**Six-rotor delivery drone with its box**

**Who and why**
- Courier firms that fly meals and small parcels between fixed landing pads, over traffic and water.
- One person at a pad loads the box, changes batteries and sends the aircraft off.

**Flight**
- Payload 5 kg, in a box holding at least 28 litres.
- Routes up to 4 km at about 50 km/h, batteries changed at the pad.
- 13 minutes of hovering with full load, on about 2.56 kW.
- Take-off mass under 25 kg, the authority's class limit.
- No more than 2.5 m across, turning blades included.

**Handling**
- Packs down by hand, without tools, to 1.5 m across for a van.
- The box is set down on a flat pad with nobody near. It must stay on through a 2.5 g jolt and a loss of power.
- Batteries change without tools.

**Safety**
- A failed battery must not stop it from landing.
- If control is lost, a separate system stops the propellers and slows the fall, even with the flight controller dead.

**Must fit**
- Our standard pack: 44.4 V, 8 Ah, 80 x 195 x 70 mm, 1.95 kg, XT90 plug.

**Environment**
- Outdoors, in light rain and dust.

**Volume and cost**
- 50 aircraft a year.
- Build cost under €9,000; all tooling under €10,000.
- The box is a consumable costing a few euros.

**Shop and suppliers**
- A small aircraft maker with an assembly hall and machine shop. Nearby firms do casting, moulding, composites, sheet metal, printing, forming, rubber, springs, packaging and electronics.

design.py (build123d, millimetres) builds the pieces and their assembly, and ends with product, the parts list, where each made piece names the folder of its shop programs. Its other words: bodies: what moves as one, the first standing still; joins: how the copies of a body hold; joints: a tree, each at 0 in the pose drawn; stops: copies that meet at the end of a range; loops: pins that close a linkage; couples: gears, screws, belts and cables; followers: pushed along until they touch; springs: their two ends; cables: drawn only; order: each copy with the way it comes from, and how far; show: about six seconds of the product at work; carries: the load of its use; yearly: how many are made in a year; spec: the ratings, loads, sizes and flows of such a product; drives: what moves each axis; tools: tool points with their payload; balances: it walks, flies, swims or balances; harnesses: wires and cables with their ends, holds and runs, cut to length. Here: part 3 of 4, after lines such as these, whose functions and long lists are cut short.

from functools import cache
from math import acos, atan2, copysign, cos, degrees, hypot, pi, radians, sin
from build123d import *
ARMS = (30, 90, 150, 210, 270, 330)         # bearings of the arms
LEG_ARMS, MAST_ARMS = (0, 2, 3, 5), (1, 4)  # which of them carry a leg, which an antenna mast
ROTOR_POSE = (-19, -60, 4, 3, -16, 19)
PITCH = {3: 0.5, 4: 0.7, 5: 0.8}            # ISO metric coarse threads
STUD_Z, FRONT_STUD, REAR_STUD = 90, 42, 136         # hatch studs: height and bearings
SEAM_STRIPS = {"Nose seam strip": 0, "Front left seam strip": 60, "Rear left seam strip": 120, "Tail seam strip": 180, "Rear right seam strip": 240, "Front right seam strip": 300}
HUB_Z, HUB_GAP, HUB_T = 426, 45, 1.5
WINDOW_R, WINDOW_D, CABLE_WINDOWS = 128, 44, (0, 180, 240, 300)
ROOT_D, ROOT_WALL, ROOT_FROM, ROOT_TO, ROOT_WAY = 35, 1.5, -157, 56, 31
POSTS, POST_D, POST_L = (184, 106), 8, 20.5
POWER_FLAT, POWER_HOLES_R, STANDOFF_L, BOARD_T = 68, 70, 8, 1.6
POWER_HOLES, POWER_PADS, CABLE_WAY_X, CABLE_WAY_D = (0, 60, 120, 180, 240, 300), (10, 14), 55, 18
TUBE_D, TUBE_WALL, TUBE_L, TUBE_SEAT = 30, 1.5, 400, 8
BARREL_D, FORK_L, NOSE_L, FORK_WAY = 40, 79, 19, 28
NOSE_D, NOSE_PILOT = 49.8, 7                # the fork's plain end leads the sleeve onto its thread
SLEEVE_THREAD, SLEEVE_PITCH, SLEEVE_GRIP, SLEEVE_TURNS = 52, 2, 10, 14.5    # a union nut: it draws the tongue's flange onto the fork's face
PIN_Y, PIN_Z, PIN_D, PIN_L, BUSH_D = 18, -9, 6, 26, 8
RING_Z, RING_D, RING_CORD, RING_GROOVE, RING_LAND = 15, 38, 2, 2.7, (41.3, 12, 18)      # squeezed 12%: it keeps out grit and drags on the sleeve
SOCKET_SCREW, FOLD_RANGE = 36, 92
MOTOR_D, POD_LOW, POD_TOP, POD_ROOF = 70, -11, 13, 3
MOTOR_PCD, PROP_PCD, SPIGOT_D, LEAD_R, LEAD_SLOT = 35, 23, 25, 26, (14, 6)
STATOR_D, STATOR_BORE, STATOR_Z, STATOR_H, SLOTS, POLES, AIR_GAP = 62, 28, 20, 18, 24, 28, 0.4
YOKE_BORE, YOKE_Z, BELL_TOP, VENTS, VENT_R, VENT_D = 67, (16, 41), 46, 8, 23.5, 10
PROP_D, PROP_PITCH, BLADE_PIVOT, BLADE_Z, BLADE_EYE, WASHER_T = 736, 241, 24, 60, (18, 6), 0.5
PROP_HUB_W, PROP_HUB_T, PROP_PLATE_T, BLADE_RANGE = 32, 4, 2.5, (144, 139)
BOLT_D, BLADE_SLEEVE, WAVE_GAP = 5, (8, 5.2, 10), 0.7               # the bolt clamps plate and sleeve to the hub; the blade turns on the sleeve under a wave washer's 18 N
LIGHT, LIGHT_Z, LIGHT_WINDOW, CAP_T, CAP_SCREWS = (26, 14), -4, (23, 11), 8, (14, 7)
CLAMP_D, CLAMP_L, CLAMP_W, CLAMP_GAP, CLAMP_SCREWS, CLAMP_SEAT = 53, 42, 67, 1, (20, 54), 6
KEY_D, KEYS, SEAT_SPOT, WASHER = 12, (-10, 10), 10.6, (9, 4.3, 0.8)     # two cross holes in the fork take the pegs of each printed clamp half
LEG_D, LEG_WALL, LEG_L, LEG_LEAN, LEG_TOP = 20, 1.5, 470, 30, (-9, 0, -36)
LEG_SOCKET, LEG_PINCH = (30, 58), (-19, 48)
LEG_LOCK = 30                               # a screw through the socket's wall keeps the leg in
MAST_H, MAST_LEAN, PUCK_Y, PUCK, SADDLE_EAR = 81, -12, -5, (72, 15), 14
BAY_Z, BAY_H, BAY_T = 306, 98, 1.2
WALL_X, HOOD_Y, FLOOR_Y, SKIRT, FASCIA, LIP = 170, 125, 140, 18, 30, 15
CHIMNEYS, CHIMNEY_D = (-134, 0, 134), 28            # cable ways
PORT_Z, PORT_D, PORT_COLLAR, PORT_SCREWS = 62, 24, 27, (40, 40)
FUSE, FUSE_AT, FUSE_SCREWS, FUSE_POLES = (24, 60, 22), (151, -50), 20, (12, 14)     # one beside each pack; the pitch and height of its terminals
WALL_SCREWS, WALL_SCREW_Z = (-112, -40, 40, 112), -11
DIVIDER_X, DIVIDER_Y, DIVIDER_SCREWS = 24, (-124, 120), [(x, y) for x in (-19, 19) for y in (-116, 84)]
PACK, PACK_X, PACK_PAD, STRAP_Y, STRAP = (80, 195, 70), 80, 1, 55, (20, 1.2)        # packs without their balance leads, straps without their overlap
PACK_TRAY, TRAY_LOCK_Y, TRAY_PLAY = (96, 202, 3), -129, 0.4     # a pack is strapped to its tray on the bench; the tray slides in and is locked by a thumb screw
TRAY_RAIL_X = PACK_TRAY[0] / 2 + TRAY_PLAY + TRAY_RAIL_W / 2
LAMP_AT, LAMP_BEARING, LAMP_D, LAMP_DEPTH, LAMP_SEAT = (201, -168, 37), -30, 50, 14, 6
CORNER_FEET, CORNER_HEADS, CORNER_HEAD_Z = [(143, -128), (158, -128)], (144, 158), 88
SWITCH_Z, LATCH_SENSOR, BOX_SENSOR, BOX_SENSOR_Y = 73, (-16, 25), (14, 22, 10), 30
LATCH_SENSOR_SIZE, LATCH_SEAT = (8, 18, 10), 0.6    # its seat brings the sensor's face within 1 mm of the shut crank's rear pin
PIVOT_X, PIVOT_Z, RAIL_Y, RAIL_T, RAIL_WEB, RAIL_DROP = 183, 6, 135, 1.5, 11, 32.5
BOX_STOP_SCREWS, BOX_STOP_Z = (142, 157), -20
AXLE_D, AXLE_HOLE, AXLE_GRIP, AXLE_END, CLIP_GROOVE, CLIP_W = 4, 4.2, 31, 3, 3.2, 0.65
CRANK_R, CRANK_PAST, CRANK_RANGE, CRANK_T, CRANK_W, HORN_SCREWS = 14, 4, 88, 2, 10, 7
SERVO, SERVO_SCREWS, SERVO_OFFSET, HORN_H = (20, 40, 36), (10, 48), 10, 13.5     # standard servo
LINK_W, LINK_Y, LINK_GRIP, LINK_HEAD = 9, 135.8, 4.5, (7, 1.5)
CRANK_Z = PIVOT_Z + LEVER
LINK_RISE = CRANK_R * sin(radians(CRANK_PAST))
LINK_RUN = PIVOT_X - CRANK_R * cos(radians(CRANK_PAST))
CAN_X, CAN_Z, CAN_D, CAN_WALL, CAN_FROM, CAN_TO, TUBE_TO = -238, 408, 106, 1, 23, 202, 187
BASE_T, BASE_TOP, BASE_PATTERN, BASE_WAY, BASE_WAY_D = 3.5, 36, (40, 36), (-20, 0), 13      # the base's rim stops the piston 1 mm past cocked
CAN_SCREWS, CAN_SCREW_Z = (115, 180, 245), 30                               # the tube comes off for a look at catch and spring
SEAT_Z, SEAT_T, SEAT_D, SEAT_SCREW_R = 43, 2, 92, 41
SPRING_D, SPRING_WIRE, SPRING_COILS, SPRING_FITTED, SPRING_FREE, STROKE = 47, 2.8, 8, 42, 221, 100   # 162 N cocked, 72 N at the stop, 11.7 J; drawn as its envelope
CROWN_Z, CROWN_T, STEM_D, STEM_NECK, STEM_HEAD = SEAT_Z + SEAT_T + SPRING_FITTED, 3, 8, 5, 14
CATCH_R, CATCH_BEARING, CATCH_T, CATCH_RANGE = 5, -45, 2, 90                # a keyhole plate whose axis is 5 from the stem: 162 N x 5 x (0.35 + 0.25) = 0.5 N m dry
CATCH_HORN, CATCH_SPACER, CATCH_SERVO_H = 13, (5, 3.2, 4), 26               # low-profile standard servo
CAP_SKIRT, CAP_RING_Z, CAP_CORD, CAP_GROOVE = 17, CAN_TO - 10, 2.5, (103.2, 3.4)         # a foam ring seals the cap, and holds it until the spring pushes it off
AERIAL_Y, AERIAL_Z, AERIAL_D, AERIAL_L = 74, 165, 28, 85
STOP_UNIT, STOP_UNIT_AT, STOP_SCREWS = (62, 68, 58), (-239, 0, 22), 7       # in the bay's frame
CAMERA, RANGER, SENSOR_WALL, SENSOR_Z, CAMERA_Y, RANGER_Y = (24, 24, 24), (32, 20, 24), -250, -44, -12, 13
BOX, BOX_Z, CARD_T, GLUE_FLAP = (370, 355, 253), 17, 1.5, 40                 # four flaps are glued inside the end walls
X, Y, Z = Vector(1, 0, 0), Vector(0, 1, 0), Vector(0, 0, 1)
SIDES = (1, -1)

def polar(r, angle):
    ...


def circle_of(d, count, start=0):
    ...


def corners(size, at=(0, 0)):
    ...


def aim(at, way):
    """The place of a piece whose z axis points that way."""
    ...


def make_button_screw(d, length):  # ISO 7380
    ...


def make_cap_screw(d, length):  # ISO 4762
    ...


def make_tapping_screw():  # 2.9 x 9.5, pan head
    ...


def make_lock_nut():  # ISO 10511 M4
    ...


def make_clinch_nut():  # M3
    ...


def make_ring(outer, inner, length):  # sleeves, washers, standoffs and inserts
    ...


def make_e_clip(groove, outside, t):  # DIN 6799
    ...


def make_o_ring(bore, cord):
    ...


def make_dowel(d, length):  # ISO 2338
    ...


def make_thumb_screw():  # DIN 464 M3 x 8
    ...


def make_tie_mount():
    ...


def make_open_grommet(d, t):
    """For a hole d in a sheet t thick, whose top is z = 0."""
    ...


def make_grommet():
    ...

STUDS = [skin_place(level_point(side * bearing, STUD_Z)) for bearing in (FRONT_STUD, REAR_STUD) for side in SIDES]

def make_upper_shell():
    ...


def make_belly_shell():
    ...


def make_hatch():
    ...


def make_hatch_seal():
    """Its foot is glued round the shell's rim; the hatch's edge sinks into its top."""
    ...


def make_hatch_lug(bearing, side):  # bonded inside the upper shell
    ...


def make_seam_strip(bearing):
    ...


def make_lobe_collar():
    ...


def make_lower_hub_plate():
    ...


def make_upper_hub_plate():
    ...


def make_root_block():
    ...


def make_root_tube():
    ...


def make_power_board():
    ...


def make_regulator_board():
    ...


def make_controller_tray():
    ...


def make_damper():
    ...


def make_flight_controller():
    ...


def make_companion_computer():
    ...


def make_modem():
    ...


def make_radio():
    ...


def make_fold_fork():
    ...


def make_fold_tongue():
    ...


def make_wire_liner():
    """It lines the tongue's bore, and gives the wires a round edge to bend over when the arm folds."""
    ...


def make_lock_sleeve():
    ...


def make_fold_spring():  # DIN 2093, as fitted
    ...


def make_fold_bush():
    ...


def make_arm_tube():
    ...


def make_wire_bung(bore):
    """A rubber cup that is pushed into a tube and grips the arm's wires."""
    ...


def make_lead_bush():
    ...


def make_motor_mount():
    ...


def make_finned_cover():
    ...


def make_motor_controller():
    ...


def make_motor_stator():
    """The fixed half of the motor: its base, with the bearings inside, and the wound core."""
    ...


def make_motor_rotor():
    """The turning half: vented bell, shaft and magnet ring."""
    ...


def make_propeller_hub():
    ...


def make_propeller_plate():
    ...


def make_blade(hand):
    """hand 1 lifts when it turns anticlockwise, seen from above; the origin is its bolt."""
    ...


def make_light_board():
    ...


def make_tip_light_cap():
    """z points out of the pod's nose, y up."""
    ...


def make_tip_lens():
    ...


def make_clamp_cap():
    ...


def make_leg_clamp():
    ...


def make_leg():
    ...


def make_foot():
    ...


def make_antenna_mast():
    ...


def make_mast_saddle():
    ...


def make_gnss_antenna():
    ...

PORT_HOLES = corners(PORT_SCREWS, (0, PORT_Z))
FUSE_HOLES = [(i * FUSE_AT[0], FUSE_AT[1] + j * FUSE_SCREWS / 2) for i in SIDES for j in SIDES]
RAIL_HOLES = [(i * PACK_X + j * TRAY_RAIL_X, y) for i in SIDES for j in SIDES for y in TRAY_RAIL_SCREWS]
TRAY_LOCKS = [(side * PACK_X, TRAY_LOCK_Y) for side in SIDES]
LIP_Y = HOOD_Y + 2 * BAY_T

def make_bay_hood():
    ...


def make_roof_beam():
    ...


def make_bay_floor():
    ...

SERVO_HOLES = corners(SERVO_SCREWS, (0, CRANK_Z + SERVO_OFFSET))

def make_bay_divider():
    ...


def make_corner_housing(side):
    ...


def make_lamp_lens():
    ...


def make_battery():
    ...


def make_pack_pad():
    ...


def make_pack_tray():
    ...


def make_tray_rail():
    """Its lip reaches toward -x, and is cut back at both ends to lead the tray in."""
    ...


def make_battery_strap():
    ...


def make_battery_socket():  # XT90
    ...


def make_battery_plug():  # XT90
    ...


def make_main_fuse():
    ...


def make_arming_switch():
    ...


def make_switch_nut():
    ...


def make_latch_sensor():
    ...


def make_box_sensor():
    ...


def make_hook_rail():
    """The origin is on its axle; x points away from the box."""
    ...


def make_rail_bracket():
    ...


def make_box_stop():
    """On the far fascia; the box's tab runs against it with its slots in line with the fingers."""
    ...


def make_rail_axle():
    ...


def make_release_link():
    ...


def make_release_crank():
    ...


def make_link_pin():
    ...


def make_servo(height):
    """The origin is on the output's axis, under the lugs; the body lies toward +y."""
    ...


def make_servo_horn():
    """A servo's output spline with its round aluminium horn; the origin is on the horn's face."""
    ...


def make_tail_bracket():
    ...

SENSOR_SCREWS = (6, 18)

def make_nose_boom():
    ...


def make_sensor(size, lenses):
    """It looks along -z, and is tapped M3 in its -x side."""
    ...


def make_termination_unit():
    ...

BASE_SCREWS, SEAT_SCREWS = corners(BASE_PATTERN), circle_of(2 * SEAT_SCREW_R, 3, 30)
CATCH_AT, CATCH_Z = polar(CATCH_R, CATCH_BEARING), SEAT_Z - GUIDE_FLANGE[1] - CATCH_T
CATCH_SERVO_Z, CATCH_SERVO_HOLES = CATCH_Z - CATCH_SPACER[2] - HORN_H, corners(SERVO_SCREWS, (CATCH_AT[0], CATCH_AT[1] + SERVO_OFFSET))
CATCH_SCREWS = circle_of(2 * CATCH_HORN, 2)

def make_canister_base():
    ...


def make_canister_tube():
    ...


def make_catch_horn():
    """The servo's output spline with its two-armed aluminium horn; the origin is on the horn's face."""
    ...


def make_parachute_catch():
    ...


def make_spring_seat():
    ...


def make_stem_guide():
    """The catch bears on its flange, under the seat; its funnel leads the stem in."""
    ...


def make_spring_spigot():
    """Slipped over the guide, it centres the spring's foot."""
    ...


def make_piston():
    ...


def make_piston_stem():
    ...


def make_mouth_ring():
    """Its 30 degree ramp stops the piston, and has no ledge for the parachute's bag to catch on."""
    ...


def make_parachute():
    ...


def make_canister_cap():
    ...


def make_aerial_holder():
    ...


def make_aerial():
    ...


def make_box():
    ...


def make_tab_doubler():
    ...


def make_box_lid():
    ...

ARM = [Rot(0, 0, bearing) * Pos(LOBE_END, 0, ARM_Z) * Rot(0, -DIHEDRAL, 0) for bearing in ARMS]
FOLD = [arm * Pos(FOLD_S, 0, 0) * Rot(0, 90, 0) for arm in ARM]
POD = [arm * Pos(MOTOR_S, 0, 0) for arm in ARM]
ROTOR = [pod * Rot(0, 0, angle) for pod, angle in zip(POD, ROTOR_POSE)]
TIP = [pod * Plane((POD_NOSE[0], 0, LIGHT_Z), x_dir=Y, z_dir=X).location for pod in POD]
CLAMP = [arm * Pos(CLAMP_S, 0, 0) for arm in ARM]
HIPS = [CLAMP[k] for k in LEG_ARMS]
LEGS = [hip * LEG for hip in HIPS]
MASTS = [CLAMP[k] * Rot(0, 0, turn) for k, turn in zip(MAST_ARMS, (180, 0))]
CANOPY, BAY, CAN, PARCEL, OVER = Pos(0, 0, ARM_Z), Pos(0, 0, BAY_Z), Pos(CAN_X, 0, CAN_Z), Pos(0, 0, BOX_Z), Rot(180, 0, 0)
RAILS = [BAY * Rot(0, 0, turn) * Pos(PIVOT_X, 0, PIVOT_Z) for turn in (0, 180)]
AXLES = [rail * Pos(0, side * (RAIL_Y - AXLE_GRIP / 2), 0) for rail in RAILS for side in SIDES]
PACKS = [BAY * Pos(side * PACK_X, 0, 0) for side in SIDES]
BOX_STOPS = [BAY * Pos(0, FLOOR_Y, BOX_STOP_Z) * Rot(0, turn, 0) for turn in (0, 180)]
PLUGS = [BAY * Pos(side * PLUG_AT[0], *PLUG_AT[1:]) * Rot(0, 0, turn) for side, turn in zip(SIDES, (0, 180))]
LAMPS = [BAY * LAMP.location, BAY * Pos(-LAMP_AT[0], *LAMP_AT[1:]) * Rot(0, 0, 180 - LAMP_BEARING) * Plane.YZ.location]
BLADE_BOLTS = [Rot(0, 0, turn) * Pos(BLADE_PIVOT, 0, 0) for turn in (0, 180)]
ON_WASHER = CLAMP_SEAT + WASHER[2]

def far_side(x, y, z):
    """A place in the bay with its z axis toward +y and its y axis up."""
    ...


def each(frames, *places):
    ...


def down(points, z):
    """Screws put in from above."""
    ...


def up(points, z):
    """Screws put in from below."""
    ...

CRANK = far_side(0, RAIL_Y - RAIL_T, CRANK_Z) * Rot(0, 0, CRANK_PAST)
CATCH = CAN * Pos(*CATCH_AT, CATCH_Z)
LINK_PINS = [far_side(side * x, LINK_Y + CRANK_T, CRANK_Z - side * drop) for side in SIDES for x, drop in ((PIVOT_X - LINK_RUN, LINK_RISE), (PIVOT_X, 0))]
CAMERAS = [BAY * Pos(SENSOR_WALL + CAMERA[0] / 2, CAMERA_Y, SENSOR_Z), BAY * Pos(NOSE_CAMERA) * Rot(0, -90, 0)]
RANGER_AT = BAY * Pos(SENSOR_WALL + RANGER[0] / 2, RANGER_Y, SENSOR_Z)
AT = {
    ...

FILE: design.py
    "Propeller blade CW": each(ROTOR[0::2], *each(BLADE_BOLTS, Pos(0, 0, BLADE_Z))), "Propeller blade CCW": each(ROTOR[1::2], *each(BLADE_BOLTS, Pos(0, 0, BLADE_Z))),
    "Light board": TIP + each(LAMPS, Pos(0, 0, -LAMP_SEAT)), "Tip light cap": TIP, "Tip lens": each(TIP, Pos(0, 0, CAP_T - 3)),
    "Tip screw": each(TIP, *down([(side * CAP_SCREWS[0], CAP_SCREWS[1] - LIGHT_Z) for side in SIDES], 3)),

    "Clamp cap": HIPS, "Leg clamp": HIPS, "Mast saddle": MASTS,
    "Clamp washer": each(HIPS, *down(corners(CLAMP_SCREWS), CLAMP_SEAT)),
    "Clamp screw": [clamp * place for k, clamp in enumerate(CLAMP) for place in down(corners(CLAMP_SCREWS), ON_WASHER if k in LEG_ARMS else CLAMP_SEAT)],
    "Clamp nut washer": each(HIPS, *up(corners(CLAMP_SCREWS), -CLAMP_SEAT)), "Clamp nut": each(HIPS, *up(corners(CLAMP_SCREWS), -ON_WASHER)),
    "Leg": LEGS, "Foot": each(LEGS, Pos(0, 0, LEG_L)), "Leg lock screw": each(LEGS, aim((0, LEG_SOCKET[0] / 2, LEG_LOCK), Y)),
    "Leg washer": each(LEGS, *(aim((LEG_PINCH[0], side * CLAMP_SEAT, LEG_PINCH[1]), Y * side) for side in SIDES)),
    "Leg screw": each(LEGS, aim((LEG_PINCH[0], ON_WASHER, LEG_PINCH[1]), Y)), "Leg nut": each(LEGS, aim((LEG_PINCH[0], -ON_WASHER, LEG_PINCH[1]), -Y)),
    "Antenna mast": MASTS, "GNSS antenna": each(MASTS, Pos(0, PUCK_Y, MAST_H)),

    **{name: [BAY] for name in ("Bay hood", "Bay floor", "Bay divider", "Front corner housing", "Rear corner housing", "Tail bracket", "Nose boom")},
    "Roof beam": [BAY * Pos(0, side * POSTS[1] / 2, BAY_H - BAY_T) for side in SIDES], "Roof grommet": [BAY * Pos(x, 0, BAY_H) for x in CHIMNEYS],
    "Main fuse": [BAY * Pos(side * FUSE_AT[0], FUSE_AT[1], 0) for side in SIDES], "Fuse screw": each([BAY], *up(FUSE_HOLES, -BAY_T)),
    "Floor nut": each([BAY], *(aim((side * (WALL_X - 2 * BAY_T), y, WALL_SCREW_Z), X * -side) for side in SIDES for y in WALL_SCREWS), *up(TRAY_LOCKS, -BAY_T),
                      *(aim((side * x, FLOOR_Y - BAY_T, BOX_STOP_Z), -Y) for side in SIDES for x in BOX_STOP_SCREWS)),
    "Box stop": BOX_STOPS, "Box stop screw": each(BOX_STOPS, *(aim((x, 4, 0), Y) for x in BOX_STOP_SCREWS)),
    "Wall screw": each([BAY], *(aim((side * (WALL_X + 3), y, WALL_SCREW_Z), X * side) for side in SIDES for y in WALL_SCREWS)),
    "Hood nut": each([BAY], *(aim((side * x, BAY_T - LIP_Y, CORNER_HEAD_Z), Y) for side in SIDES for x in CORNER_HEADS)),
    "Corner screw": each([BAY], *(aim((side * x, -FLOOR_Y - 2.5, CORNER_HEAD_Z), -Y) for side in SIDES for x in CORNER_HEADS)),
    "Floor screw": each([BAY], *up(DIVIDER_SCREWS + [(side * x, y) for side in SIDES for x, y in CORNER_FEET], -BAY_T)),
    "Roof screw": each([BAY], *down(DIVIDER_SCREWS, BAY_H)),
    "Bracket screw": each([BAY], *(aim((side * (WALL_X - BAY_T), y, z), X * -side) for side in SIDES for y, z in PORT_HOLES)),
    "Lamp lens": LAMPS, "Battery socket": PLUGS, "Battery plug": PLUGS,
    "Pack tray": PACKS, "Tray screw": each([BAY], *down(TRAY_LOCKS, PACK_TRAY[2])), "Rail screw": each([BAY], *up(RAIL_HOLES, -BAY_T)),
    "Tray rail": each(PACKS, *(Rot(0, 0, turn) * Pos(TRAY_RAIL_X, 0, 0) for turn in (0, 180))),
    "Pack pad": each(PACKS, *down(circle_of(2 * STRAP_Y, 2, 90), PACK_TRAY[2])), "Battery": each(PACKS, Pos(0, 0, PACK_TRAY[2] + PACK_PAD)),
    "Battery strap": each(PACKS, *down(circle_of(2 * STRAP_Y, 2, 90), 0)),
    **{name: [far_side(0, DIVIDER_Y[1], SWITCH_Z)] for name in ("Arming switch", "Switch nut")},
    "Latch sensor": [far_side(LATCH_SENSOR[0], DIVIDER_Y[1] + LATCH_SEAT, LATCH_SENSOR[1])],
    "Box sensor": [BAY * Pos(0, BOX_SENSOR_Y, 0)],

    "Rail bracket": RAILS, "Hook rail": RAILS, "Rail axle": each(AXLES, Rot(90, 0, 0)),
    "Axle clip": each(AXLES, *(Plane((0, side * (AXLE_GRIP / 2 + 0.3), 0), x_dir=-X, z_dir=Y * side).location for side in SIDES)),
    "Release servo": [far_side(0, DIVIDER_Y[1], CRANK_Z)], "Release servo horn": [CRANK], "Release crank": [CRANK],
    "Servo screw": [far_side(x, DIVIDER_Y[1] + 2.5, z) for x, z in SERVO_HOLES], "Crank screw": each([CRANK], *down(circle_of(2 * HORN_SCREWS, 2, 90), CRANK_T)),
    "Release link": [far_side(side * (PIVOT_X - LINK_RUN / 2), LINK_Y, CRANK_Z - side * LINK_RISE / 2) * Rot(0, 0, -degrees(atan2(LINK_RISE, LINK_RUN))) for side in SIDES],
    "Link pin": LINK_PINS, "Link clip": each(LINK_PINS, Pos(0, 0, -LINK_GRIP - 0.6) * Rot(0, 0, -90)),

    "Termination unit": [BAY * Pos(STOP_UNIT_AT)],
    "Termination screw": [BAY * aim((STOP_UNIT_AT[0] + STOP_UNIT[0] / 2 + 3, side * STOP_SCREWS, PORT_Z), X) for side in SIDES],
    "Camera": CAMERAS, "Range finder": [RANGER_AT],
    "Sensor screw": [place * aim((-size[0] / 2 - 2, 0, z), -X) for place, size in ((CAMERAS[0], CAMERA), (RANGER_AT, RANGER), (CAMERAS[1], CAMERA)) for z in SENSOR_SCREWS],

    **{name: [CAN] for name in ("Canister base", "Canister tube", "Piston", "Piston stem", "Mouth ring", "Parachute", "Canister cap", "Aerial holder")},
    "Cap O-ring": [CAN * Pos(0, 0, CAP_RING_Z)],
    "Base screw": each([CAN], *down(BASE_SCREWS, BASE_T)),
    "Catch servo": [CAN * Pos(*CATCH_AT, CATCH_SERVO_Z)], "Catch servo horn": [CATCH * Pos(0, 0, -CATCH_SPACER[2])], "Parachute catch": [CATCH],
    "Catch servo screw": each([CAN], *down(CATCH_SERVO_HOLES, CATCH_SERVO_Z + 2.5)), "Catch screw": each([CATCH], *down(CATCH_SCREWS, CATCH_T)),
    "Catch spacer": each([CATCH], *down(CATCH_SCREWS, -CATCH_SPACER[2])), "Stem guide": [CAN * Pos(0, 0, SEAT_Z)],
    "Canister screw": [CAN * aim((*polar(CAN_D / 2, bearing), CAN_SCREW_Z), (*polar(1, bearing), 0)) for bearing in CAN_SCREWS],
    "Spring seat": [CAN * Pos(0, 0, SEAT_Z)], "Seat screw": each([CAN], *down(SEAT_SCREWS, SEAT_Z + SEAT_T)),
    **{name: [CAN * Pos(0, 0, SEAT_Z + SEAT_T)] for name in ("Spring spigot", "Ejection spring")}, "Aerial": [CAN * Pos(0, AERIAL_Y, AERIAL_Z)],

    "Box": [PARCEL], "Box lid": [PARCEL * Pos(0, 0, BOX[2])],
    "Tab doubler": [PARCEL * Rot(0, 0, turn) * Pos(BOX[0] / 2 - 2 * CARD_T, 0, BOX[2]) * Plane.YZ.location for turn in (0, 180)],
}


def placed(name, piece):
    return [place * piece for place in AT[name]]


if __name__ == "__main__":
    assembly = Compound(children=[
        *placed("Lower hub plate", make_lower_hub_plate()),  # Lower hub plate
        *placed("Upper hub plate", make_upper_hub_plate()),  # Upper hub plate
        *placed("Root block", make_root_block()),  # Root block
        *placed("Root dowel", make_dowel(3, 6)),  # Root dowel
        *placed("Lower root screw, thread lock", make_button_screw(3, 8)),  # Lower root screw, thread lock
        *placed("Upper root screw, thread lock", make_button_screw(3, 8)),  # Upper root screw, thread lock
        *placed("Root tube", make_root_tube()),  # Root tube
        *placed("Root lock screw", make_button_screw(3, 6)),  # Root lock screw
        *placed("Lobe collar", make_lobe_collar()),  # Lobe collar
        *placed("Power standoff", make_ring(4.2, 3, STANDOFF_L)),  # Power standoff
        *placed("Power board", make_power_board()),  # Power board
        *placed("Power board screw", make_button_screw(3, 6)),  # Power board screw
        *placed("Regulator standoff", make_ring(4.2, 3, STANDOFF_L)),  # Regulator standoff
        *placed("Regulator board", make_regulator_board()),  # Regulator board
        *placed("Regulator screw", make_button_screw(3, 6)),  # Regulator screw
        *placed("Damper", make_damper()),  # Damper
        *placed("Controller tray", make_controller_tray()),  # Controller tray
        *placed("Flight controller", make_flight_controller()),  # Flight controller
        *placed("Companion computer", make_companion_computer()),  # Companion computer
        *placed("Modem", make_modem()),  # Modem
        *placed("Radio", make_radio()),  # Radio
        *placed("Deck screw, thread lock", make_button_screw(3, 6)),  # Deck screw, thread lock
        *placed("Deck nut", make_clinch_nut()),  # Deck nut
        *placed("Deck grommet", make_open_grommet(WINDOW_D, HUB_T)),  # Deck grommet
        *placed("Hub grommet", make_open_grommet(WINDOW_D, HUB_T)),  # Hub grommet
        *placed("Way grommet", make_open_grommet(CABLE_WAY_D, HUB_T)),  # Way grommet
        *placed("Tie mount", make_tie_mount()),  # Tie mount
        *placed("Bay post", make_ring(POST_D, 4, POST_L)),  # Bay post
        *placed("Upper post screw", make_button_screw(4, 10)),  # Upper post screw
        *placed("Lower post screw", make_button_screw(4, 10)),  # Lower post screw
        *placed("Upper shell", make_upper_shell()),  # Upper shell
        *placed("Belly shell", make_belly_shell()),  # Belly shell
        *placed("Nose seam strip", make_seam_strip(SEAM_STRIPS["Nose seam strip"])),  # Nose seam strip
        *placed("Front left seam strip", make_seam_strip(SEAM_STRIPS["Front left seam strip"])),  # Front left seam strip
        *placed("Rear left seam strip", make_seam_strip(SEAM_STRIPS["Rear left seam strip"])),  # Rear left seam strip
        *placed("Tail seam strip", make_seam_strip(SEAM_STRIPS["Tail seam strip"])),  # Tail seam strip
        *placed("Rear right seam strip", make_seam_strip(SEAM_STRIPS["Rear right seam strip"])),  # Rear right seam strip
        *placed("Front right seam strip", make_seam_strip(SEAM_STRIPS["Front right seam strip"])),  # Front right seam strip
        *placed("Hatch", make_hatch()),  # Hatch
        *placed("Hatch seal", make_hatch_seal()),  # Hatch seal
        *placed("Front left hatch lug", make_hatch_lug(FRONT_STUD, 1)),  # Front left hatch lug
        *placed("Front right hatch lug", make_hatch_lug(FRONT_STUD, -1)),  # Front right hatch lug
        *placed("Rear left hatch lug", make_hatch_lug(REAR_STUD, 1)),  # Rear left hatch lug
        *placed("Rear right hatch lug", make_hatch_lug(REAR_STUD, -1)),  # Rear right hatch lug
        *placed("Hatch insert", make_ring(5, 4, -6)),  # Hatch insert
        *placed("Hatch washer", make_ring(*WASHER)),  # Hatch washer
        *placed("Hatch screw", make_button_screw(4, 10)),  # Hatch screw
        *placed("Grommet", make_grommet()),  # Grommet
        *placed("Fold fork", make_fold_fork()),  # Fold fork
        *placed("Fold tongue", make_fold_tongue()),  # Fold tongue
        *placed("Lock sleeve", make_lock_sleeve()),  # Lock sleeve
        *placed("Sleeve O-ring", make_o_ring(RING_D, RING_CORD)),  # Sleeve O-ring
        *placed("Fold pin", make_dowel(PIN_D, PIN_L)),  # Fold pin
        *placed("Fold bush", make_fold_bush()),  # Fold bush
        *placed("Fold spring", make_fold_spring()),  # Fold spring
        *placed("Fork screw", make_button_screw(3, 5)),  # Fork screw
        *placed("Wire liner", make_wire_liner()),  # Wire liner
        *placed("Root wire bung", make_wire_bung(ROOT_D - 2 * ROOT_WALL)),  # Root wire bung
        *placed("Pod wire bung", make_wire_bung(TUBE_D - 2 * TUBE_WALL)),  # Pod wire bung
        *placed("Arm tube", make_arm_tube()),  # Arm tube
        *placed("Tube screw", make_button_screw(3, 5)),  # Tube screw
        *placed("Motor mount", make_motor_mount()),  # Motor mount
        *placed("Finned cover", make_finned_cover()),  # Finned cover
        *placed("Motor controller", make_motor_controller()),  # Motor controller
        *placed("Cover screw", make_cap_screw(3, 8)),  # Cover screw
        *placed("Lead bush", make_lead_bush()),  # Lead bush
        *placed("Motor stator", make_motor_stator()),  # Motor stator
        *placed("Motor screw", make_button_screw(4, 8)),  # Motor screw
        *placed("Motor rotor", make_motor_rotor()),  # Motor rotor
        *placed("Propeller hub", make_propeller_hub()),  # Propeller hub
        *placed("Hub screw", make_cap_screw(3, 10)),  # Hub screw
        *placed("Propeller plate", make_propeller_plate()),  # Propeller plate
        *placed("Blade bolt", make_button_screw(BOLT_D, 20)),  # Blade bolt
        *placed("Blade sleeve", make_ring(BLADE_SLEEVE[0] - 0.03, *BLADE_SLEEVE[1:])),  # Blade sleeve
        *placed("Blade spring", make_ring(12, BLADE_SLEEVE[0] + 0.2, WAVE_GAP)),  # Blade spring
        *placed("Blade washer", make_ring(16, BLADE_SLEEVE[0] + 0.2, WASHER_T)),  # Blade washer
        *placed("Propeller blade CW", make_blade(-1)),  # Propeller blade CW
        *placed("Propeller blade CCW", make_blade(1)),  # Propeller blade CCW
        *placed("Light board", make_light_board()),  # Light board
        *placed("Tip light cap", make_tip_light_cap()),  # Tip light cap
        *placed("Tip lens", make_tip_lens()),  # Tip lens
        *placed("Tip screw", make_button_screw(3, 8)),  # Tip screw
        *placed("Clamp cap", make_clamp_cap()),  # Clamp cap
        *placed("Leg clamp", make_leg_clamp()),  # Leg clamp
        *placed("Mast saddle", make_mast_saddle()),  # Mast saddle
        *placed("Clamp screw", make_cap_screw(4, 20)),  # Clamp screw
        *placed("Clamp washer", make_ring(*WASHER)),  # Clamp washer
        *placed("Clamp nut", make_lock_nut()),  # Clamp nut
        *placed("Clamp nut washer", make_ring(*WASHER)),  # Clamp nut washer
        *placed("Leg", make_leg()),  # Leg
        *placed("Foot", make_foot()),  # Foot
        *placed("Leg screw", make_cap_screw(4, 20)),  # Leg screw
        *placed("Leg nut", make_lock_nut()),  # Leg nut
        *placed("Leg washer", make_ring(*WASHER)),  # Leg washer

        *placed("Leg lock screw", make_tapping_screw()),  # Leg lock screw
        *placed("Antenna mast", make_antenna_mast()),  # Antenna mast
        *placed("GNSS antenna", make_gnss_antenna()),  # GNSS antenna
        *placed("Bay hood", make_bay_hood()),  # Bay hood
        *placed("Bay floor", make_bay_floor()),  # Bay floor
        *placed("Bay divider", make_bay_divider()),  # Bay divider
        *placed("Front corner housing", make_corner_housing(1)),  # Front corner housing
        *placed("Rear corner housing", make_corner_housing(-1)),  # Rear corner housing
        *placed("Tail bracket", make_tail_bracket()),  # Tail bracket
        *placed("Nose boom", make_nose_boom()),  # Nose boom
        *placed("Roof beam", make_roof_beam()),  # Roof beam
        *placed("Roof grommet", make_open_grommet(CHIMNEY_D, BAY_T)),  # Roof grommet
        *placed("Main fuse", make_main_fuse()),  # Main fuse
        *placed("Fuse screw", make_button_screw(3, 6)),  # Fuse screw
        *placed("Floor nut", make_clinch_nut()),  # Floor nut
        *placed("Wall screw", make_button_screw(3, 8)),  # Wall screw
        *placed("Hood nut", make_clinch_nut()),  # Hood nut
        *placed("Corner screw", make_button_screw(3, 20)),  # Corner screw
        *placed("Floor screw", make_tapping_screw()),  # Floor screw
        *placed("Roof screw", make_tapping_screw()),  # Roof screw
        *placed("Bracket screw", make_tapping_screw()),  # Bracket screw
        *placed("Lamp lens", make_lamp_lens()),  # Lamp lens
        *placed("Battery socket", make_battery_socket()),  # Battery socket
        *placed("Battery plug", make_battery_plug()),  # Battery plug
        *placed("Tray rail", make_tray_rail()),  # Tray rail
        *placed("Rail screw", make_tapping_screw()),  # Rail screw
        *placed("Pack tray", make_pack_tray()),  # Pack tray
        *placed("Tray screw", make_thumb_screw()),  # Tray screw
        *placed("Pack pad", make_pack_pad()),  # Pack pad
        *placed("Battery", make_battery()),  # Battery
        *placed("Battery strap", make_battery_strap()),  # Battery strap
        *placed("Arming switch", make_arming_switch()),  # Arming switch
        *placed("Switch nut", make_switch_nut()),  # Switch nut
        *placed("Latch sensor", make_latch_sensor()),  # Latch sensor
        *placed("Box sensor", make_box_sensor()),  # Box sensor
        *placed("Rail bracket", make_rail_bracket()),  # Rail bracket
        *placed("Box stop", make_box_stop()),  # Box stop
        *placed("Box stop screw", make_button_screw(3, 8)),  # Box stop screw
        *placed("Hook rail", make_hook_rail()),  # Hook rail
        *placed("Rail axle", make_rail_axle()),  # Rail axle
        *placed("Axle clip", make_e_clip(CLIP_GROOVE, 7, 0.6)),  # Axle clip
        *placed("Release servo", make_servo(SERVO[2])),  # Release servo
        *placed("Release servo horn", make_servo_horn()),  # Release servo horn
        *placed("Release crank", make_release_crank()),  # Release crank
        *placed("Servo screw", make_tapping_screw()),  # Servo screw
        *placed("Crank screw", make_button_screw(3, 5)),  # Crank screw
        *placed("Release link", make_release_link()),  # Release link
        *placed("Link pin", make_link_pin()),  # Link pin
        *placed("Link clip", make_e_clip(CLIP_GROOVE, 7, 0.6)),  # Link clip
        *placed("Termination unit", make_termination_unit()),  # Termination unit
        *placed("Termination screw", make_button_screw(3, 8)),  # Termination screw
        *placed("Camera", make_sensor(CAMERA, [0])),  # Camera
        *placed("Range finder", make_sensor(RANGER, [-7.5, 7.5])),  # Range finder
        *placed("Sensor screw", make_button_screw(3, 6)),  # Sensor screw
        *placed("Canister base", make_canister_base()),  # Canister base
        *placed("Canister tube", make_canister_tube()),  # Canister tube
        *placed("Canister screw", make_tapping_screw()),  # Canister screw
        *placed("Piston", make_piston()),  # Piston
        *placed("Piston stem", make_piston_stem()),  # Piston stem
        *placed("Mouth ring", make_mouth_ring()),  # Mouth ring
        *placed("Parachute", make_parachute()),  # Parachute
        *placed("Canister cap", make_canister_cap()),  # Canister cap
        *placed("Aerial holder", make_aerial_holder()),  # Aerial holder
        *placed("Cap O-ring", make_o_ring(CAP_GROOVE[0], CAP_CORD)),  # Cap O-ring
        *placed("Base screw", make_tapping_screw()),  # Base screw
        *placed("Catch servo", make_servo(CATCH_SERVO_H)),  # Catch servo
        *placed("Catch servo horn", make_catch_horn()),  # Catch servo horn
        *placed("Parachute catch", make_parachute_catch()),  # Parachute catch
        *placed("Catch servo screw", make_tapping_screw()),  # Catch servo screw
        *placed("Catch screw", make_button_screw(3, 10)),  # Catch screw
        *placed("Catch spacer", make_ring(*CATCH_SPACER)),  # Catch spacer
        *placed("Spring seat", make_spring_seat()),  # Spring seat
        *placed("Stem guide", make_stem_guide()),  # Stem guide
        *placed("Spring spigot", make_spring_spigot()),  # Spring spigot
        *placed("Seat screw", make_tapping_screw()),  # Seat screw
        *placed("Ejection spring", make_ring(SPRING_D, SPRING_D - 2 * SPRING_WIRE, SPRING_FITTED)),  # Ejection spring
        *placed("Aerial", make_aerial()),  # Aerial
        *placed("Box", make_box()),  # Box
        *placed("Box lid", make_box_lid()),  # Box lid
        *placed("Tab doubler", make_tab_doubler()),  # Tab doubler
    ])


# ---------------------------------------------------------------- what the pieces are
def made(material, finish, *names, **more):
    return {name: {"folder": name.lower().replace(" ", "_"), "material": material, "finish": finish, **more} for name in names}


def standard(size, *names, finish="stainless steel"):
    return {name: {"bought": size, "finish": finish} for name in names}


def unit(what, finish, grams, **more):
    return {"bought": what, "finish": finish, "grams": grams, **more}


def thread(d, at, way, length, male=False, pitch=None):
    return {"male": male, "d": d, "pitch": pitch or PITCH[d], "from": list(Vector(at)), "to": list(Vector(at) + way * length)}


ANODISED = "black anodised"
RELEASE_SERVO = "sealed servo 7.4 V, 40 x 20, steel gears 300:1, 3.4 N m, with potentiometer and 25T horn"
MOTOR = "brushless outrunner propeller motor, stator 62 x 18, 24 slots, 28 magnets, 150 rpm/V, 44.4 V 900 W, sensorless, balanced, on its own preloaded bearings"
CATCH_SERVO = "sealed low-profile servo 7.4 V, 40 x 20 x 26, steel gears, 3 N m, with potentiometer and 25T horn"
PIECES = {
    **made("aluminium 7075-T6", ANODISED, "Lower hub plate", "Upper hub plate", "Controller tray", "Propeller plate", "Release link", "Release crank", "Spring seat"),
    **made("aluminium 6061-T6", ANODISED, "Root block", "Fold fork", "Fold tongue", "Motor mount", "Finned cover", "Lock sleeve", "Propeller hub"),
    **made("aluminium 5052-H32", ANODISED, "Bay hood", "Bay floor", "Roof beam", "Hook rail"),
    **made("stainless steel 303", "stainless steel", "Rail axle", "Link pin", "Piston stem"),
    **made("phosphor bronze", "bronze", "Parachute catch"),
    **made("spring steel", "blackened steel", "Ejection spring"),
    **made("acetal (POM)", "black plastic", "Mast saddle", "Stem guide"),
    **made("rubber EPDM", "black rubber", "Pack pad"),
    **made("ASA", "white plastic", "Upper shell", "Belly shell", "Hatch"),
    **made("PA12", "black plastic", "Lobe collar", "Front left hatch lug", "Front right hatch lug", "Rear left hatch lug", "Rear right hatch lug", "Tip light cap", "Clamp cap",
           "Leg clamp", "Antenna mast", "Bay divider", "Front corner housing", "Rear corner housing", "Tail bracket", "Nose boom", "Rail bracket", "Canister base", "Piston",
           "Mouth ring", "Spring spigot", "Aerial holder", "Wire liner", "Pack tray", "Tray rail", "Box stop", *SEAM_STRIPS),
    **made("PA12", "#e0a800 plastic", "Canister cap"),
    **made("resin", "#2fe07a plastic", "Tip lens"),
    **made("resin", "#b9cfa6 plastic", "Lamp lens"),
    **made("FR4", "green", "Power board", "Regulator board", "Light board"),
    **made("card", "#a67f58 card", "Box", "Box lid", "Tab doubler"),

    # all machine screws but the hatch's and those with lock nuts go in with thread lock
    **standard("ISO7380 M3x5", "Tube screw", "Fork screw", "Crank screw"),
    **standard("ISO7380 M3x10", "Catch screw"),
    **standard("ISO7380 M3x6", "Root lock screw", "Power board screw", "Regulator screw", "Deck screw, thread lock", "Sensor screw", "Fuse screw"),
    **standard("ISO7380 M3x8", "Lower root screw, thread lock", "Upper root screw, thread lock", "Tip screw", "Wall screw", "Termination screw", "Box stop screw"),
    **standard("ISO7380 M3x20", "Corner screw"),
    **standard("ISO7380 M4x10", "Upper post screw", "Lower post screw", "Hatch screw"),
    **standard("ISO7380 M4x8", "Motor screw"),
    **standard("ISO4762 M3x8", "Cover screw"),
    **standard("ISO4762 M3x10", "Hub screw"),
    **standard("ISO4762 M4x20", "Clamp screw", "Leg screw"),
    **standard("ISO10511 M4", "Clamp nut", "Leg nut"),
    **standard("TAPPING 2.9x9.5", "Floor screw", "Roof screw", "Bracket screw", "Servo screw", "Base screw", "Catch servo screw", "Seat screw",
               "Canister screw", "Rail screw", "Leg lock screw"),
    # standoffs and deck nuts are of the hardened grade for sheet to 88 HRB, as they go into the 7075 plates
    **standard("STANDOFF M3x8", "Power standoff", "Regulator standoff"),
    **standard("CLINCH M3", "Floor nut", "Hood nut", "Deck nut"),
    **standard("INSERT M4x6", "Hatch insert", finish="brass"),
    **standard("ISO7089 M4", "Hatch washer", "Clamp washer", "Clamp nut washer", "Leg washer"),
    **standard("ISO2338 6x26", "Fold pin"),
    **standard("ISO2338 3x6", "Root dowel"),
    **standard("ISO7380 M5x20", "Blade bolt"),
    **standard("DIN6799 3.2", "Axle clip", "Link clip"),
    **standard("ORING 38x2", "Sleeve O-ring", finish="black rubber"),

    "Root tube": unit("carbon fibre tube 35 x 32, cut and drilled", "#1b1b1d plastic", 52, material="carbon fibre"),
    "Arm tube": unit("carbon fibre tube 30 x 27, cut and drilled", "#1b1b1d plastic", 83, material="carbon fibre"),
    "Leg": unit("carbon fibre tube 20 x 17", "#1b1b1d plastic", 63, material="carbon fibre"),
    "Canister tube": unit("carbon fibre tube 106 x 104, cut and drilled", "#47474c plastic", 83, material="carbon fibre"),
    "Foot": unit("rubber ferrule for 20 mm tube", "black rubber", 22, material="rubber EPDM"),
    "Hatch seal": unit("EPDM foam edge seal, cut to length", "black rubber", 10, material="foam"),
    "Cap O-ring": unit("silicone foam O-ring 102 x 2.5", "black rubber", 1, material="foam"),
    **{name: unit("open rubber grommet 41 x 44", "black rubber", 1.5, material="rubber EPDM") for name in ("Deck grommet", "Hub grommet")},
    "Roof grommet": unit("open rubber grommet 25 x 28", "black rubber", 0.9, material="rubber EPDM"),
    "Lead bush": unit("oval rubber grommet 14 x 6", "black rubber", 0.2, material="rubber EPDM"),
    "Blade sleeve": unit("ground spacer sleeve 8 x 5.2 x 10", "stainless steel", 2.3, material="stainless steel 304"),
    "Blade spring": unit("wave spring washer 8.2 x 12 x 0.15, three waves, 1 high, 60 N/mm", "stainless steel", 0.1, material="stainless spring steel 301"),
    "Fold spring": unit("disc spring DIN 2093 12 x 6.2 x 0.6, 0.95 high", "stainless steel", 0.4, material="stainless spring steel 301"),
    "Root wire bung": unit("slit rubber cable grommet 7 x 32", "black rubber", 2.7, material="rubber EPDM"),
    "Pod wire bung": unit("slit rubber cable grommet 7 x 27", "black rubber", 2, material="rubber EPDM"),
    "Way grommet": unit("open rubber grommet 15 x 18", "black rubber", 0.6, material="rubber EPDM"),
    "Tie mount": unit("nylon cable tie mount 12 x 12", "black plastic", 0.5, material="PA6"),
    "Grommet": unit("rubber grommet 4.5 x 7", "black rubber", 0.3, material="rubber EPDM"),
    "Damper": unit("silicone damping ball 13 x 9", "#3a6fc4 rubber", 1.4, material="silicone"),
    "Fold bush": unit("flanged polymer bush 6 x 8 x 6", "dark grey plastic", 0.3, material="PA6"),
    "Blade washer": unit("PTFE washer 8.2 x 16 x 0.5", "black plastic", 0.2, material="PTFE"),
    "Bay post": unit("threaded spacer M4, 8 across", ANODISED, 2, material="aluminium", threads=[thread(4, (0, 0, 0), Z, POST_L)]),
    "Motor stator": unit(MOTOR, "black paint", 235, inside="copper", threads=[thread(4, (x, y, POD_TOP), Z, STATOR_Z - POD_TOP) for x, y in circle_of(MOTOR_PCD, 4, 45)]),
    "Motor rotor": unit(MOTOR, "black paint", 135, threads=[thread(3, (x, y, BELL_TOP), -Z, 7) for x, y in circle_of(PROP_PCD, 4, 45)]),
    "Motor controller": unit("potted motor controller (ESC) 12S 80 A, opto-isolated throttle, 12 V light output", "black plastic", 38),
    "Propeller blade CW": unit("folding propeller blade 29 x 9.5 CW, carbon-filled nylon", "#3c3e42 plastic", 33, material="PA6-GF30"),
    "Propeller blade CCW": unit("folding propeller blade 29 x 9.5 CCW, carbon-filled nylon", "#3c3e42 plastic", 33, material="PA6-GF30"),
    "Flight controller": unit("flight controller 5 V 3 W, three IMUs and two barometers", "#e2701c plastic", 75),
    "Companion computer": unit("companion computer 12 V 8 W in finned case", "aluminium", 110),
    "Modem": unit("LTE modem 5 V 2 W", "dark grey plastic", 35),
    "Radio": unit("telemetry radio 900 MHz 5 V 2 W with stub antenna", "black plastic", 35),
    "GNSS antenna": unit("RTK GNSS antenna with receiver and compass, CAN, 5 V", "white plastic", 49),
    "Aerial": unit("LTE stub antenna", "white plastic", 30),
    "Camera": unit("USB camera 5 V", "black plastic", 20, threads=[thread(3, (-CAMERA[0] / 2, 0, z), X, 5) for z in SENSOR_SCREWS]),
    "Range finder": unit("laser range finder 5 V", "black plastic", 20, threads=[thread(3, (-RANGER[0] / 2, 0, z), X, 5) for z in SENSOR_SCREWS]),
    "Termination unit": unit("sealed flight termination unit IP67 with its own cell and charger, IMU, barometer, radio and whip antenna", "black plastic", 120,
                             threads=[thread(3, (STOP_UNIT[0] / 2, side * STOP_SCREWS, PORT_Z - STOP_UNIT_AT[2]), -X, 6) for side in SIDES]),
    "Battery": unit("lithium-polymer battery 12S 44.4 V 8 Ah with protection and thermistor", "#16161c plastic", 1950),
    "Battery strap": unit("hook-and-loop battery strap 20 mm", "black fabric", 7, material="fabric"),
    "Tray screw": unit("knurled thumb screw DIN 464 M3 x 8, with locking patch", "blackened steel", 3.7, material="stainless steel 303", threads=[thread(3, (0, 0, 0), -Z, 8, True)]),
    "Battery socket": unit("XT90 socket, male: shrouded pins and solder cups", "#e8a81c plastic", 8),
    "Battery plug": unit("XT90-S anti-spark plug, female", "#e8a81c plastic", 8),
    "Main fuse": unit("MIDI fuse 100 A 58 V in a covered two-pole holder with screw terminals", "black plastic", 40,
                      threads=[thread(3, (x, y, 0), Z, 6) for x, y in circle_of(FUSE_SCREWS, 2, 90)]),
    "Arming switch": unit("sealed toggle switch 60 V 1 A with a pull-to-unlock lever", "stainless steel", 5, threads=[thread(6, (0, 0, -3), Z, 8, True, 0.75)]),
    "Switch nut": unit("panel nut M6 x 0.75", "stainless steel", 0.4, threads=[thread(6, (0, 0, 0), Z, 2, False, 0.75)]),
    "Latch sensor": unit("inductive proximity switch 5 V, range 4 mm", "black plastic", 4),
    "Box sensor": unit("reflective optical switch 5 V, range 50 mm", "black plastic", 4),
    "Release servo": unit(RELEASE_SERVO, "black plastic", 62),
    "Release servo horn": unit(RELEASE_SERVO, "aluminium", 5, threads=[thread(3, (x, y, 0), -Z, 3.5) for x, y in circle_of(2 * HORN_SCREWS, 2, 90)]),
    "Catch servo": unit(CATCH_SERVO, "black plastic", 58),
    "Catch servo horn": unit(CATCH_SERVO, "aluminium", 5, threads=[thread(3, (x, y, 0), -Z, 3.5) for x, y in CATCH_SCREWS]),
    "Catch spacer": unit("spacer sleeve 5 x 3.2 x 4", "stainless steel", 0.4, material="stainless steel 304"),
    "Parachute": unit("parachute 3 m, press-packed in a deployment bag, with a tear-webbing shock absorber (1.5 kN) and two 3 mm UHMWPE bridle lines (10 kN each)",
                      "#d8481c fabric", 400, material="fabric"),
}
PIECES["Fold fork"]["threads"] = [thread(SLEEVE_THREAD, (0, 0, -NOSE_PILOT - 1), -Z, NOSE_L - NOSE_PILOT - 1, True, SLEEVE_PITCH)]
PIECES["Lock sleeve"]["threads"] = [thread(SLEEVE_THREAD, (0, 0, -NOSE_L), Z, SLEEVE_GRIP, False, SLEEVE_PITCH)]


def every(*names):
    return [f"{name}-{n + 1}" for name in names for n in range(len(AT[name]))]


def share(k, count, *names):
    """Of pieces that are spread evenly over 'count' like units, the copies of unit k."""
    return [copy for name in names for copy in every(name)[k * len(AT[name]) // count:(k + 1) * len(AT[name]) // count]]


def spot(frame, *point):
    return [round(v, 3) for v in (frame * Pos(*point)).position]


def heading(frame, way):
    return [round(v, 6) for v in (frame * Pos(way)).position - frame.position]


def join(how, one, others):
    return [[other, one, how] for other in others]


def hinge(name, on, moves, frame, way=Z, **more):
    return {"name": name, "type": "hinge", "on": on, "moves": moves, "at": spot(frame, 0, 0, 0), "axis": heading(frame, way), **more}


def put(copies, way=None, travel=40, frame=Location(), **more):
    copies = [copies] if isinstance(copies, str) else copies
    return {"put": copies, **({} if way is None else {"from": heading(frame, way), "travel": travel}), **more}


def driven(copies, way=Z, travel=25):
    """Steps for pieces that go in along an axis of their own, such as screws; like ways share a step."""
    steps = {}
    for copy in copies:
        name, _, number = copy.rpartition("-")
        steps.setdefault(tuple(heading(AT[name][int(number) - 1], way)), []).append(copy)
    return [put(some, Vector(way), travel) for way, some in steps.items()]


def group(name, *steps):
    return {"group": name, "steps": list(steps)}


# ---------------------------------------------------------------- the six arms: bodies, joints, joins and how each is built
BODIES, JOINTS, COUPLES, JOINS, DRIVES, STOPS, ARM_STEPS, LEG_STEPS, PROPELLER_STEPS = {"frame": ["Lower hub plate-1"]}, [], [], [], [], [], [], [], []
for k, n in enumerate(range(1, len(ARMS) + 1)):
    def own(*names):
        return share(k, len(ARMS), *names)

    blades = share(k // 2, len(ARMS) // 2, "Propeller blade CCW" if k % 2 else "Propeller blade CW")
    screws, washers = own("Tube screw"), own("Blade washer")
    following = (k + 1) % len(ARMS)
    BODIES[f"arm {n}"] = [*own("Fold tongue", "Fold bush", "Sleeve O-ring", "Wire liner", "Arm tube", "Pod wire bung", "Tube screw", "Motor mount", "Finned cover", "Motor controller",
                               "Cover screw", "Motor stator", "Motor screw", "Lead bush", "Tip light cap", "Tip lens", "Tip screw"), f"Light board-{n}"]
    BODIES[f"sleeve {n}"] = own("Lock sleeve")
    BODIES[f"rotor {n}"] = own("Motor rotor", "Propeller hub", "Hub screw", "Propeller plate", "Blade bolt", "Blade sleeve", "Blade spring", "Blade washer")
    JOINTS += [hinge(f"fold {n}", "frame", f"arm {n}", FOLD[k] * Pos(0, PIN_Y, PIN_Z), -X, range=[0, FOLD_RANGE], holds_by=own("Fold spring", "Fold bush")[::2],
                     after={f"lock {n}.turn": 360 * SLEEVE_TURNS, f"rotor {n}": 90 - ROTOR_POSE[k], f"rotor {following + 1}": 90 - ROTOR_POSE[following]}),
               {**hinge(f"lock {n}", f"arm {n}", f"sleeve {n}", FOLD[k]), "type": "turn-slide", "range": {"slide": [0, SLEEVE_PITCH * SLEEVE_TURNS], "turn": [0, 360 * SLEEVE_TURNS]},
                "holds_by": own("Sleeve O-ring", "Lock sleeve")},
               hinge(f"rotor {n}", f"arm {n}", f"rotor {n}", POD[k] * Pos(0, 0, STATOR_Z))]
    # the sleeve rides on its arm and screws onto the fork; it leaves the greased thread after six turns, and is slid the rest of the way
    COUPLES.append({"follows": f"lock {n}.slide", "drive": f"lock {n}.turn", "ratio": SLEEVE_PITCH / 360, "between": own("Fold fork", "Lock sleeve")})
    for blade, bolt, washer, letter in zip(blades, BLADE_BOLTS, washers, "ab"):
        BODIES[f"blade {n}{letter}"] = [blade]
        JOINTS.append(hinge(f"blade fold {n}{letter}", f"rotor {n}", f"blade {n}{letter}", ROTOR[k] * bolt * Pos(0, 0, BLADE_Z), range=[-BLADE_RANGE[k % 2], BLADE_RANGE[1 - k % 2]],
                            holds_by=[washer, blade]))
    DRIVES.append({"joint": f"rotor {n}", "by": own("Motor stator", "Motor rotor"), "rated": 1.4, "peak": 2.9, "speed": 36000, "brake": False})
    # the fold's pin and the block's dowels (m6 in H7) are transition fits with retaining compound
    JOINS += [*join("glue", f"Root tube-{n}", own("Root block", "Fold fork", "Lobe collar")), *join("glue", f"Arm tube-{n}", own("Fold tongue", "Motor mount")),
              *join("press", f"Fold fork-{n}", own("Fold pin")), *join("press", f"Fold tongue-{n}", own("Fold bush")),
              *join("press", f"Root block-{n}", own("Root dowel")), *join("glue", f"Fold tongue-{n}", own("Wire liner")),
              *join("press", f"Root tube-{n}", own("Root wire bung")), *join("press", f"Arm tube-{n}", own("Pod wire bung")),
              *join("glue", f"Finned cover-{n}", own("Motor controller")), *join("glue", f"Tip light cap-{n}", own("Tip lens")), *join("glue", f"Motor mount-{n}", [f"Light board-{n}", f"Lead bush-{n}"]),
              *join("glue", f"Lobe collar-{n}", ["Upper shell-1", "Belly shell-1"])]
    arm = ARM[k]
    ARM_STEPS += [
        group(f"arm {n}",
              put(own("Root block")), put(own("Root dowel"), -Z, 10), put(own("Root tube"), X, 60, arm), put(own("Root wire bung"), X, 200, arm), *driven(own("Root lock screw")),
              put(own("Lobe collar"), X, 90, arm), put(own("Fold fork"), X, 70, arm), *driven(own("Fork screw")),
              group(f"tongue {n}", put(own("Fold tongue")), *driven(own("Fold bush")), *driven(own("Fold spring")), put(own("Sleeve O-ring", "Wire liner"), X, 60, arm)),
              put(f"@tongue {n}", X, 30, arm), put(own("Fold pin"), Z, 50, arm), put(own("Lock sleeve"), X, 90, arm),
              group(f"boom {n}",
                    put(own("Motor mount")), put(own("Lead bush"), -Z, 30, arm), put(own("Motor stator", "Motor rotor"), Z, 30, arm), *driven(own("Motor screw")),
                    group(f"tube {n}", put(own("Arm tube")), put(own("Pod wire bung"), X, 60, arm)), put(f"@tube {n}", -X, 60, arm)),
              put(f"@boom {n}", X, 60, arm), *driven(screws)),
        put(f"@arm {n}", Z, 60), *driven(own("Lower root screw, thread lock")),
        group(f"controller {n}", put(own("Finned cover")), put(own("Motor controller"), Z, 20, arm)), put(f"@controller {n}", -Z, 30, arm), *driven(own("Cover screw")),
        put(f"Light board-{n}", X, 20, arm), group(f"tip light {n}", put(own("Tip light cap")), put(own("Tip lens"), X, 20, arm)),
        put(f"@tip light {n}", X, 20, arm), *driven(own("Tip screw"))]
    PROPELLER_STEPS += [put(own("Propeller hub"), Z, 20, arm), *driven(own("Hub screw")),
                        *(put(layer, Z, 20, arm) for layer in (own("Blade sleeve"), washers[:2], blades, washers[2:], own("Blade spring"), own("Propeller plate"))), *driven(own("Blade bolt"))]
    if k in LEG_ARMS:
        m = LEG_ARMS.index(k) + 1
        JOINS += [*join("clamp", f"Fold fork-{n}", [f"Leg clamp-{m}", f"Clamp cap-{m}"]), [f"Leg clamp-{m}", f"Leg-{m}", "clamp"], [f"Foot-{m}", f"Leg-{m}", "glue"]]
        nuts, under_heads, under_nuts, at_the_leg = (share(m - 1, len(LEG_ARMS), name) for name in ("Clamp nut", "Clamp washer", "Clamp nut washer", "Leg washer"))
        LEG_STEPS += [put(f"Leg clamp-{m}", -Z, 40, arm), put(f"Clamp cap-{m}", Z, 40, arm), *driven(under_heads + under_nuts, Z, 14), *driven(own("Clamp screw") + nuts, Z, 22),
                      *driven([f"Leg-{m}"], Z, 70), *driven(at_the_leg), *driven([f"Leg screw-{m}", f"Leg nut-{m}", f"Leg lock screw-{m}"]), *driven([f"Foot-{m}"], Z, 30)]
    else:
        m = MAST_ARMS.index(k) + 1
        JOINS += [*join("clamp", f"Fold fork-{n}", [f"Antenna mast-{m}", f"Mast saddle-{m}"]), [f"GNSS antenna-{m}", f"Antenna mast-{m}", "glue"]]
        LEG_STEPS += [put(f"Antenna mast-{m}", Z, 40, arm), put(f"Mast saddle-{m}", -Z, 40, arm),
                      *driven(own("Clamp screw"), Z, MAST_H + 20),
                      put(f"GNSS antenna-{m}", Z, 20, arm)]

# ---------------------------------------------------------------- release, parachute and box
BODIES.update({"crank": every("Release crank", "Release servo horn", "Crank screw"), "catch": every("Parachute catch", "Catch servo horn", "Catch screw", "Catch spacer"),
               "piston": every("Piston", "Piston stem", "Parachute", "Canister cap"), "box": every("Box", "Box lid", "Tab doubler")})
JOINTS += [hinge("release", "frame", "crank", CRANK, -Z, range=[0, CRANK_RANGE]), hinge("parachute catch", "frame", "catch", CATCH, range=[0, CATCH_RANGE]),
           {**hinge("ejection", "frame", "piston", CAN * Pos(0, 0, CROWN_Z)), "type": "slide", "range": [0, STROKE], "after": {"parachute catch": CATCH_RANGE},
            "holds_by": ["Parachute catch-1", "Piston stem-1"]},
           {**hinge("box drop", "frame", "box", PARCEL, -Z), "type": "slide", "range": [0, BOX_Z], "after": {"release": CRANK_RANGE}, "comes_out": True}]
DRIVES += [{"joint": "release", "by": ["Release servo-1", "Release servo horn-1"], "rated": 1.2, "peak": 3.4, "speed": 350},
           {"joint": "parachute catch", "by": ["Catch servo-1", "Catch servo horn-1"], "rated": 1, "peak": 3, "speed": 500}]
STOPS += [{"joint": "release", "at": 0, "between": ["Release crank-1", "Bay divider-1"]}, {"joint": "ejection", "at": STROKE, "between": ["Piston-1", "Mouth ring-1"]}]
LOOPS = []
for k, which in enumerate(("front", "rear")):
    BODIES[f"{which} link"], BODIES[f"{which} hook"] = share(k, 2, "Release link", "Link pin", "Link clip"), share(k, 2, "Hook rail")
    JOINTS += [hinge(f"{which} link", "crank", f"{which} link", LINK_PINS[2 * k]), hinge(f"{which} hook", "frame", f"{which} hook", RAILS[k], -Y)]
    LOOPS.append({"between": [f"{which} link", f"{which} hook"], "at": spot(LINK_PINS[2 * k + 1], 0, 0, -CRANK_T), "axis": [0, 1, 0]})
    JOINS += [*join("tie", f"Battery-{k + 1}", share(k, 2, "Battery strap")), *join("tie", f"Pack tray-{k + 1}", share(k, 2, "Battery strap")),
              *join("glue", f"Pack tray-{k + 1}", share(k, 2, "Pack pad")),
              *join("glue", f"{which.title()} corner housing-1", [*share(k, 2, "Lamp lens", "Battery socket"), f"Light board-{len(ARMS) + k + 1}"]),
              [*share(k, 2, "Battery plug", "Battery socket"), "press"]]                # held by its sprung contacts

LUGS = every("Front left hatch lug", "Front right hatch lug", "Rear left hatch lug", "Rear right hatch lug")
# standoffs and nuts are clinched, the hatch's inserts set with heat; flight controller and GNSS antennas sit on foam tape
JOINS += [*join("press", "Lower hub plate-1", every("Power standoff")), *join("press", "Upper hub plate-1", every("Regulator standoff", "Deck nut")),
          *join("snap", "Lower hub plate-1", every("Hub grommet")), *join("glue", "Lower hub plate-1", every("Tie mount")), *join("glue", "Belly shell-1", every(*SEAM_STRIPS)),
          *join("snap", "Upper hub plate-1", every("Damper")), *join("snap", "Controller tray-1", every("Damper")), ["Flight controller-1", "Controller tray-1", "glue"],
          *join("glue", "Upper shell-1", [*LUGS, *every(*SEAM_STRIPS), "Belly shell-1", "Hatch seal-1"]), *join("snap", "Upper shell-1", every("Grommet")),
          *([insert, lug, "press"] for insert, lug in zip(every("Hatch insert"), LUGS)), *([clip, pin, "snap"] for clip, pin in zip(every("Link clip"), every("Link pin"))),
          *join("press", "Bay floor-1", every("Floor nut")), *join("press", "Bay hood-1", every("Hood nut")),
          *([clip, f"Rail axle-{k // 2 + 1}", "snap"] for k, clip in enumerate(every("Axle clip"))), *join("glue", "Bay hood-1", every("Roof beam")),
          *join("snap", "Upper hub plate-1", every("Deck grommet", "Way grommet")), *join("snap", "Bay hood-1", every("Roof grommet")),
          ["Latch sensor-1", "Bay divider-1", "glue"], *join("glue", "Bay floor-1", every("Box sensor")),
          *join("glue", "Canister tube-1", every("Mouth ring", "Aerial holder")), ["Aerial-1", "Aerial holder-1", "glue"],
          ["Spring spigot-1", "Spring seat-1", "glue"], ["Piston stem-1", "Piston-1", "glue"], ["Parachute-1", "Piston-1", "rests"], ["Canister cap-1", "Parachute-1", "rests"],
          *join("glue", "Box-1", every("Tab doubler")), ["Box lid-1", "Box-1", "rests"]]

ORDER = [
    put("Lower hub plate-1"), put(every("Hub grommet"), Z), put(every("Power standoff", "Tie mount"), -Z, 20), put(every("Bay post"), -Z, 20), *driven(every("Upper post screw")),
    put("Power board-1", Z), *driven(every("Power board screw")), *ARM_STEPS,
    group("deck", put("Upper hub plate-1"), put(every("Deck grommet", "Way grommet"), Z),
          put(every("Regulator standoff", "Deck nut"), -Z, 20), put(every("Companion computer", "Modem", "Radio"), Z), *driven(every("Deck screw, thread lock")),
          put("Regulator board-1", Z), *driven(every("Regulator screw")), put(every("Damper"), Z), put("Controller tray-1", Z), put("Flight controller-1", Z)),
    put("@deck", Z, 60), *driven(every("Upper root screw, thread lock")),
    group("belly", put("Belly shell-1"), *(put(f"{name}-1", path=[heading(Rot(0, 0, bearing), X * -8), [0, 0, 40]]) for name, bearing in SEAM_STRIPS.items())),
    put("@belly", -Z, 80),
    group("upper shell", put("Upper shell-1"), *(put(lug, -Z, 30, stud) for lug, stud in zip(LUGS, STUDS)), *driven(every("Hatch insert", "Grommet")), put("Hatch seal-1", Z)),
    put("@upper shell", Z, 120), *LEG_STEPS,
    group("bay", put("Bay floor-1"), *driven(every("Floor nut")), put(every("Box sensor", "Tray rail", "Main fuse"), Z), *driven(every("Fuse screw", "Rail screw")),
          group("divider", put("Bay divider-1"), put(every("Release servo", "Release servo horn"), Y, 50), *driven(every("Servo screw")), put("Arming switch-1", path=[[0, -18, 0], [0, 0, 40]]), put("Switch nut-1", Y), put("Latch sensor-1", Y)),
          put("@divider", Z), *driven(every("Floor screw")[:4]),
          group("hood", put("Bay hood-1"), *driven(every("Hood nut")), put(every("Roof beam"), -Z), put(every("Roof grommet"), Z),
                group("tail", put("Tail bracket-1"), put("Termination unit-1", -X, 70), *driven(every("Termination screw")), put(["Camera-1", "Range finder-1"], -Z), *driven(every("Sensor screw")[:4])),
                put("@tail", -X), group("nose", put("Nose boom-1"), put("Camera-2", X), *driven(every("Sensor screw")[4:])), put("@nose", X), *driven(every("Bracket screw"))),
          put("@hood", Z, 160), *driven(every("Roof screw")), put(every("Rail bracket"), -Z), *driven(every("Wall screw")), put(every("Box stop"), Y), *driven(every("Box stop screw")),
          put("Release crank-1", Y), *driven(every("Crank screw")),
          *(step for n, which in enumerate(("Front", "Rear"), 1)
            for step in (group(f"corner {n}", put(f"{which} corner housing-1"), put(f"Battery socket-{n}", Y, 20)), put(f"@corner {n}", -Y))),
          *driven(every("Floor screw")[4:] + every("Corner screw"))),
    put("@bay", -Z, 100), *driven(every("Lower post screw")), *driven(every("Light board")[len(ARMS):]), *driven(every("Lamp lens")),
    put("Canister base-1", Z, 150), *driven(every("Base screw")), put(every("Catch servo", "Catch servo horn"), Z, 60), *driven(every("Catch servo screw")),
    put(every("Catch spacer"), Z), put("Parachute catch-1", Z), *driven(every("Catch screw")), put("Stem guide-1", Z), put("Spring seat-1", Z), *driven(every("Seat screw")),
    put("Spring spigot-1", Z), put("Ejection spring-1", Z), group("piston", put("Piston-1"), put("Piston stem-1", Z, 50)),
    put("@piston", Z, 100, aside={copy: [-2 * CATCH_AT[0], 0, 0] for copy in BODIES["catch"]}),    # cocked through the keyhole's wide end, which the servo turns under the stem
    group("canister", put("Canister tube-1"), put("Mouth ring-1", Z), put("Cap O-ring-1", Z), put("Aerial holder-1", Y), put("Aerial-1", Z)),
    put("@canister", Z, 150), *driven(every("Canister screw")), put("Parachute-1", Z, 150), put("Canister cap-1", Z),
    put("Hatch-1", Z, 80), *driven(every("Hatch washer")), *driven(every("Hatch screw")), *PROPELLER_STEPS,
    *(step for k in range(2) for step in (
        group(f"pack {k + 1}", put(f"Pack tray-{k + 1}"), put(share(k, 2, "Pack pad"), Z), put(f"Battery-{k + 1}", Z), put(share(k, 2, "Battery strap"), in_place="threaded")),
        put(f"@pack {k + 1}", -Y, 260))),
    *driven(every("Tray screw")), *driven(every("Battery plug"), -X, 15),
    group("box", put("Box-1"), put(every("Tab doubler"), Z, 90), put("Box lid-1", Z, 110), *driven(every("Hook rail"), X, 40)), put("@box", -Z, 80),
    *(put(axle, path=[heading(frame, Y * -side * 40), [0, 0, 12]]) for axle, frame, side in zip(every("Rail axle"), AXLES, SIDES * 2)), put(every("Axle clip"), Z, 8),
    put(every("Release link"), Y), put(every("Link pin"), Y), put(every("Link clip"), Z, 10),
]
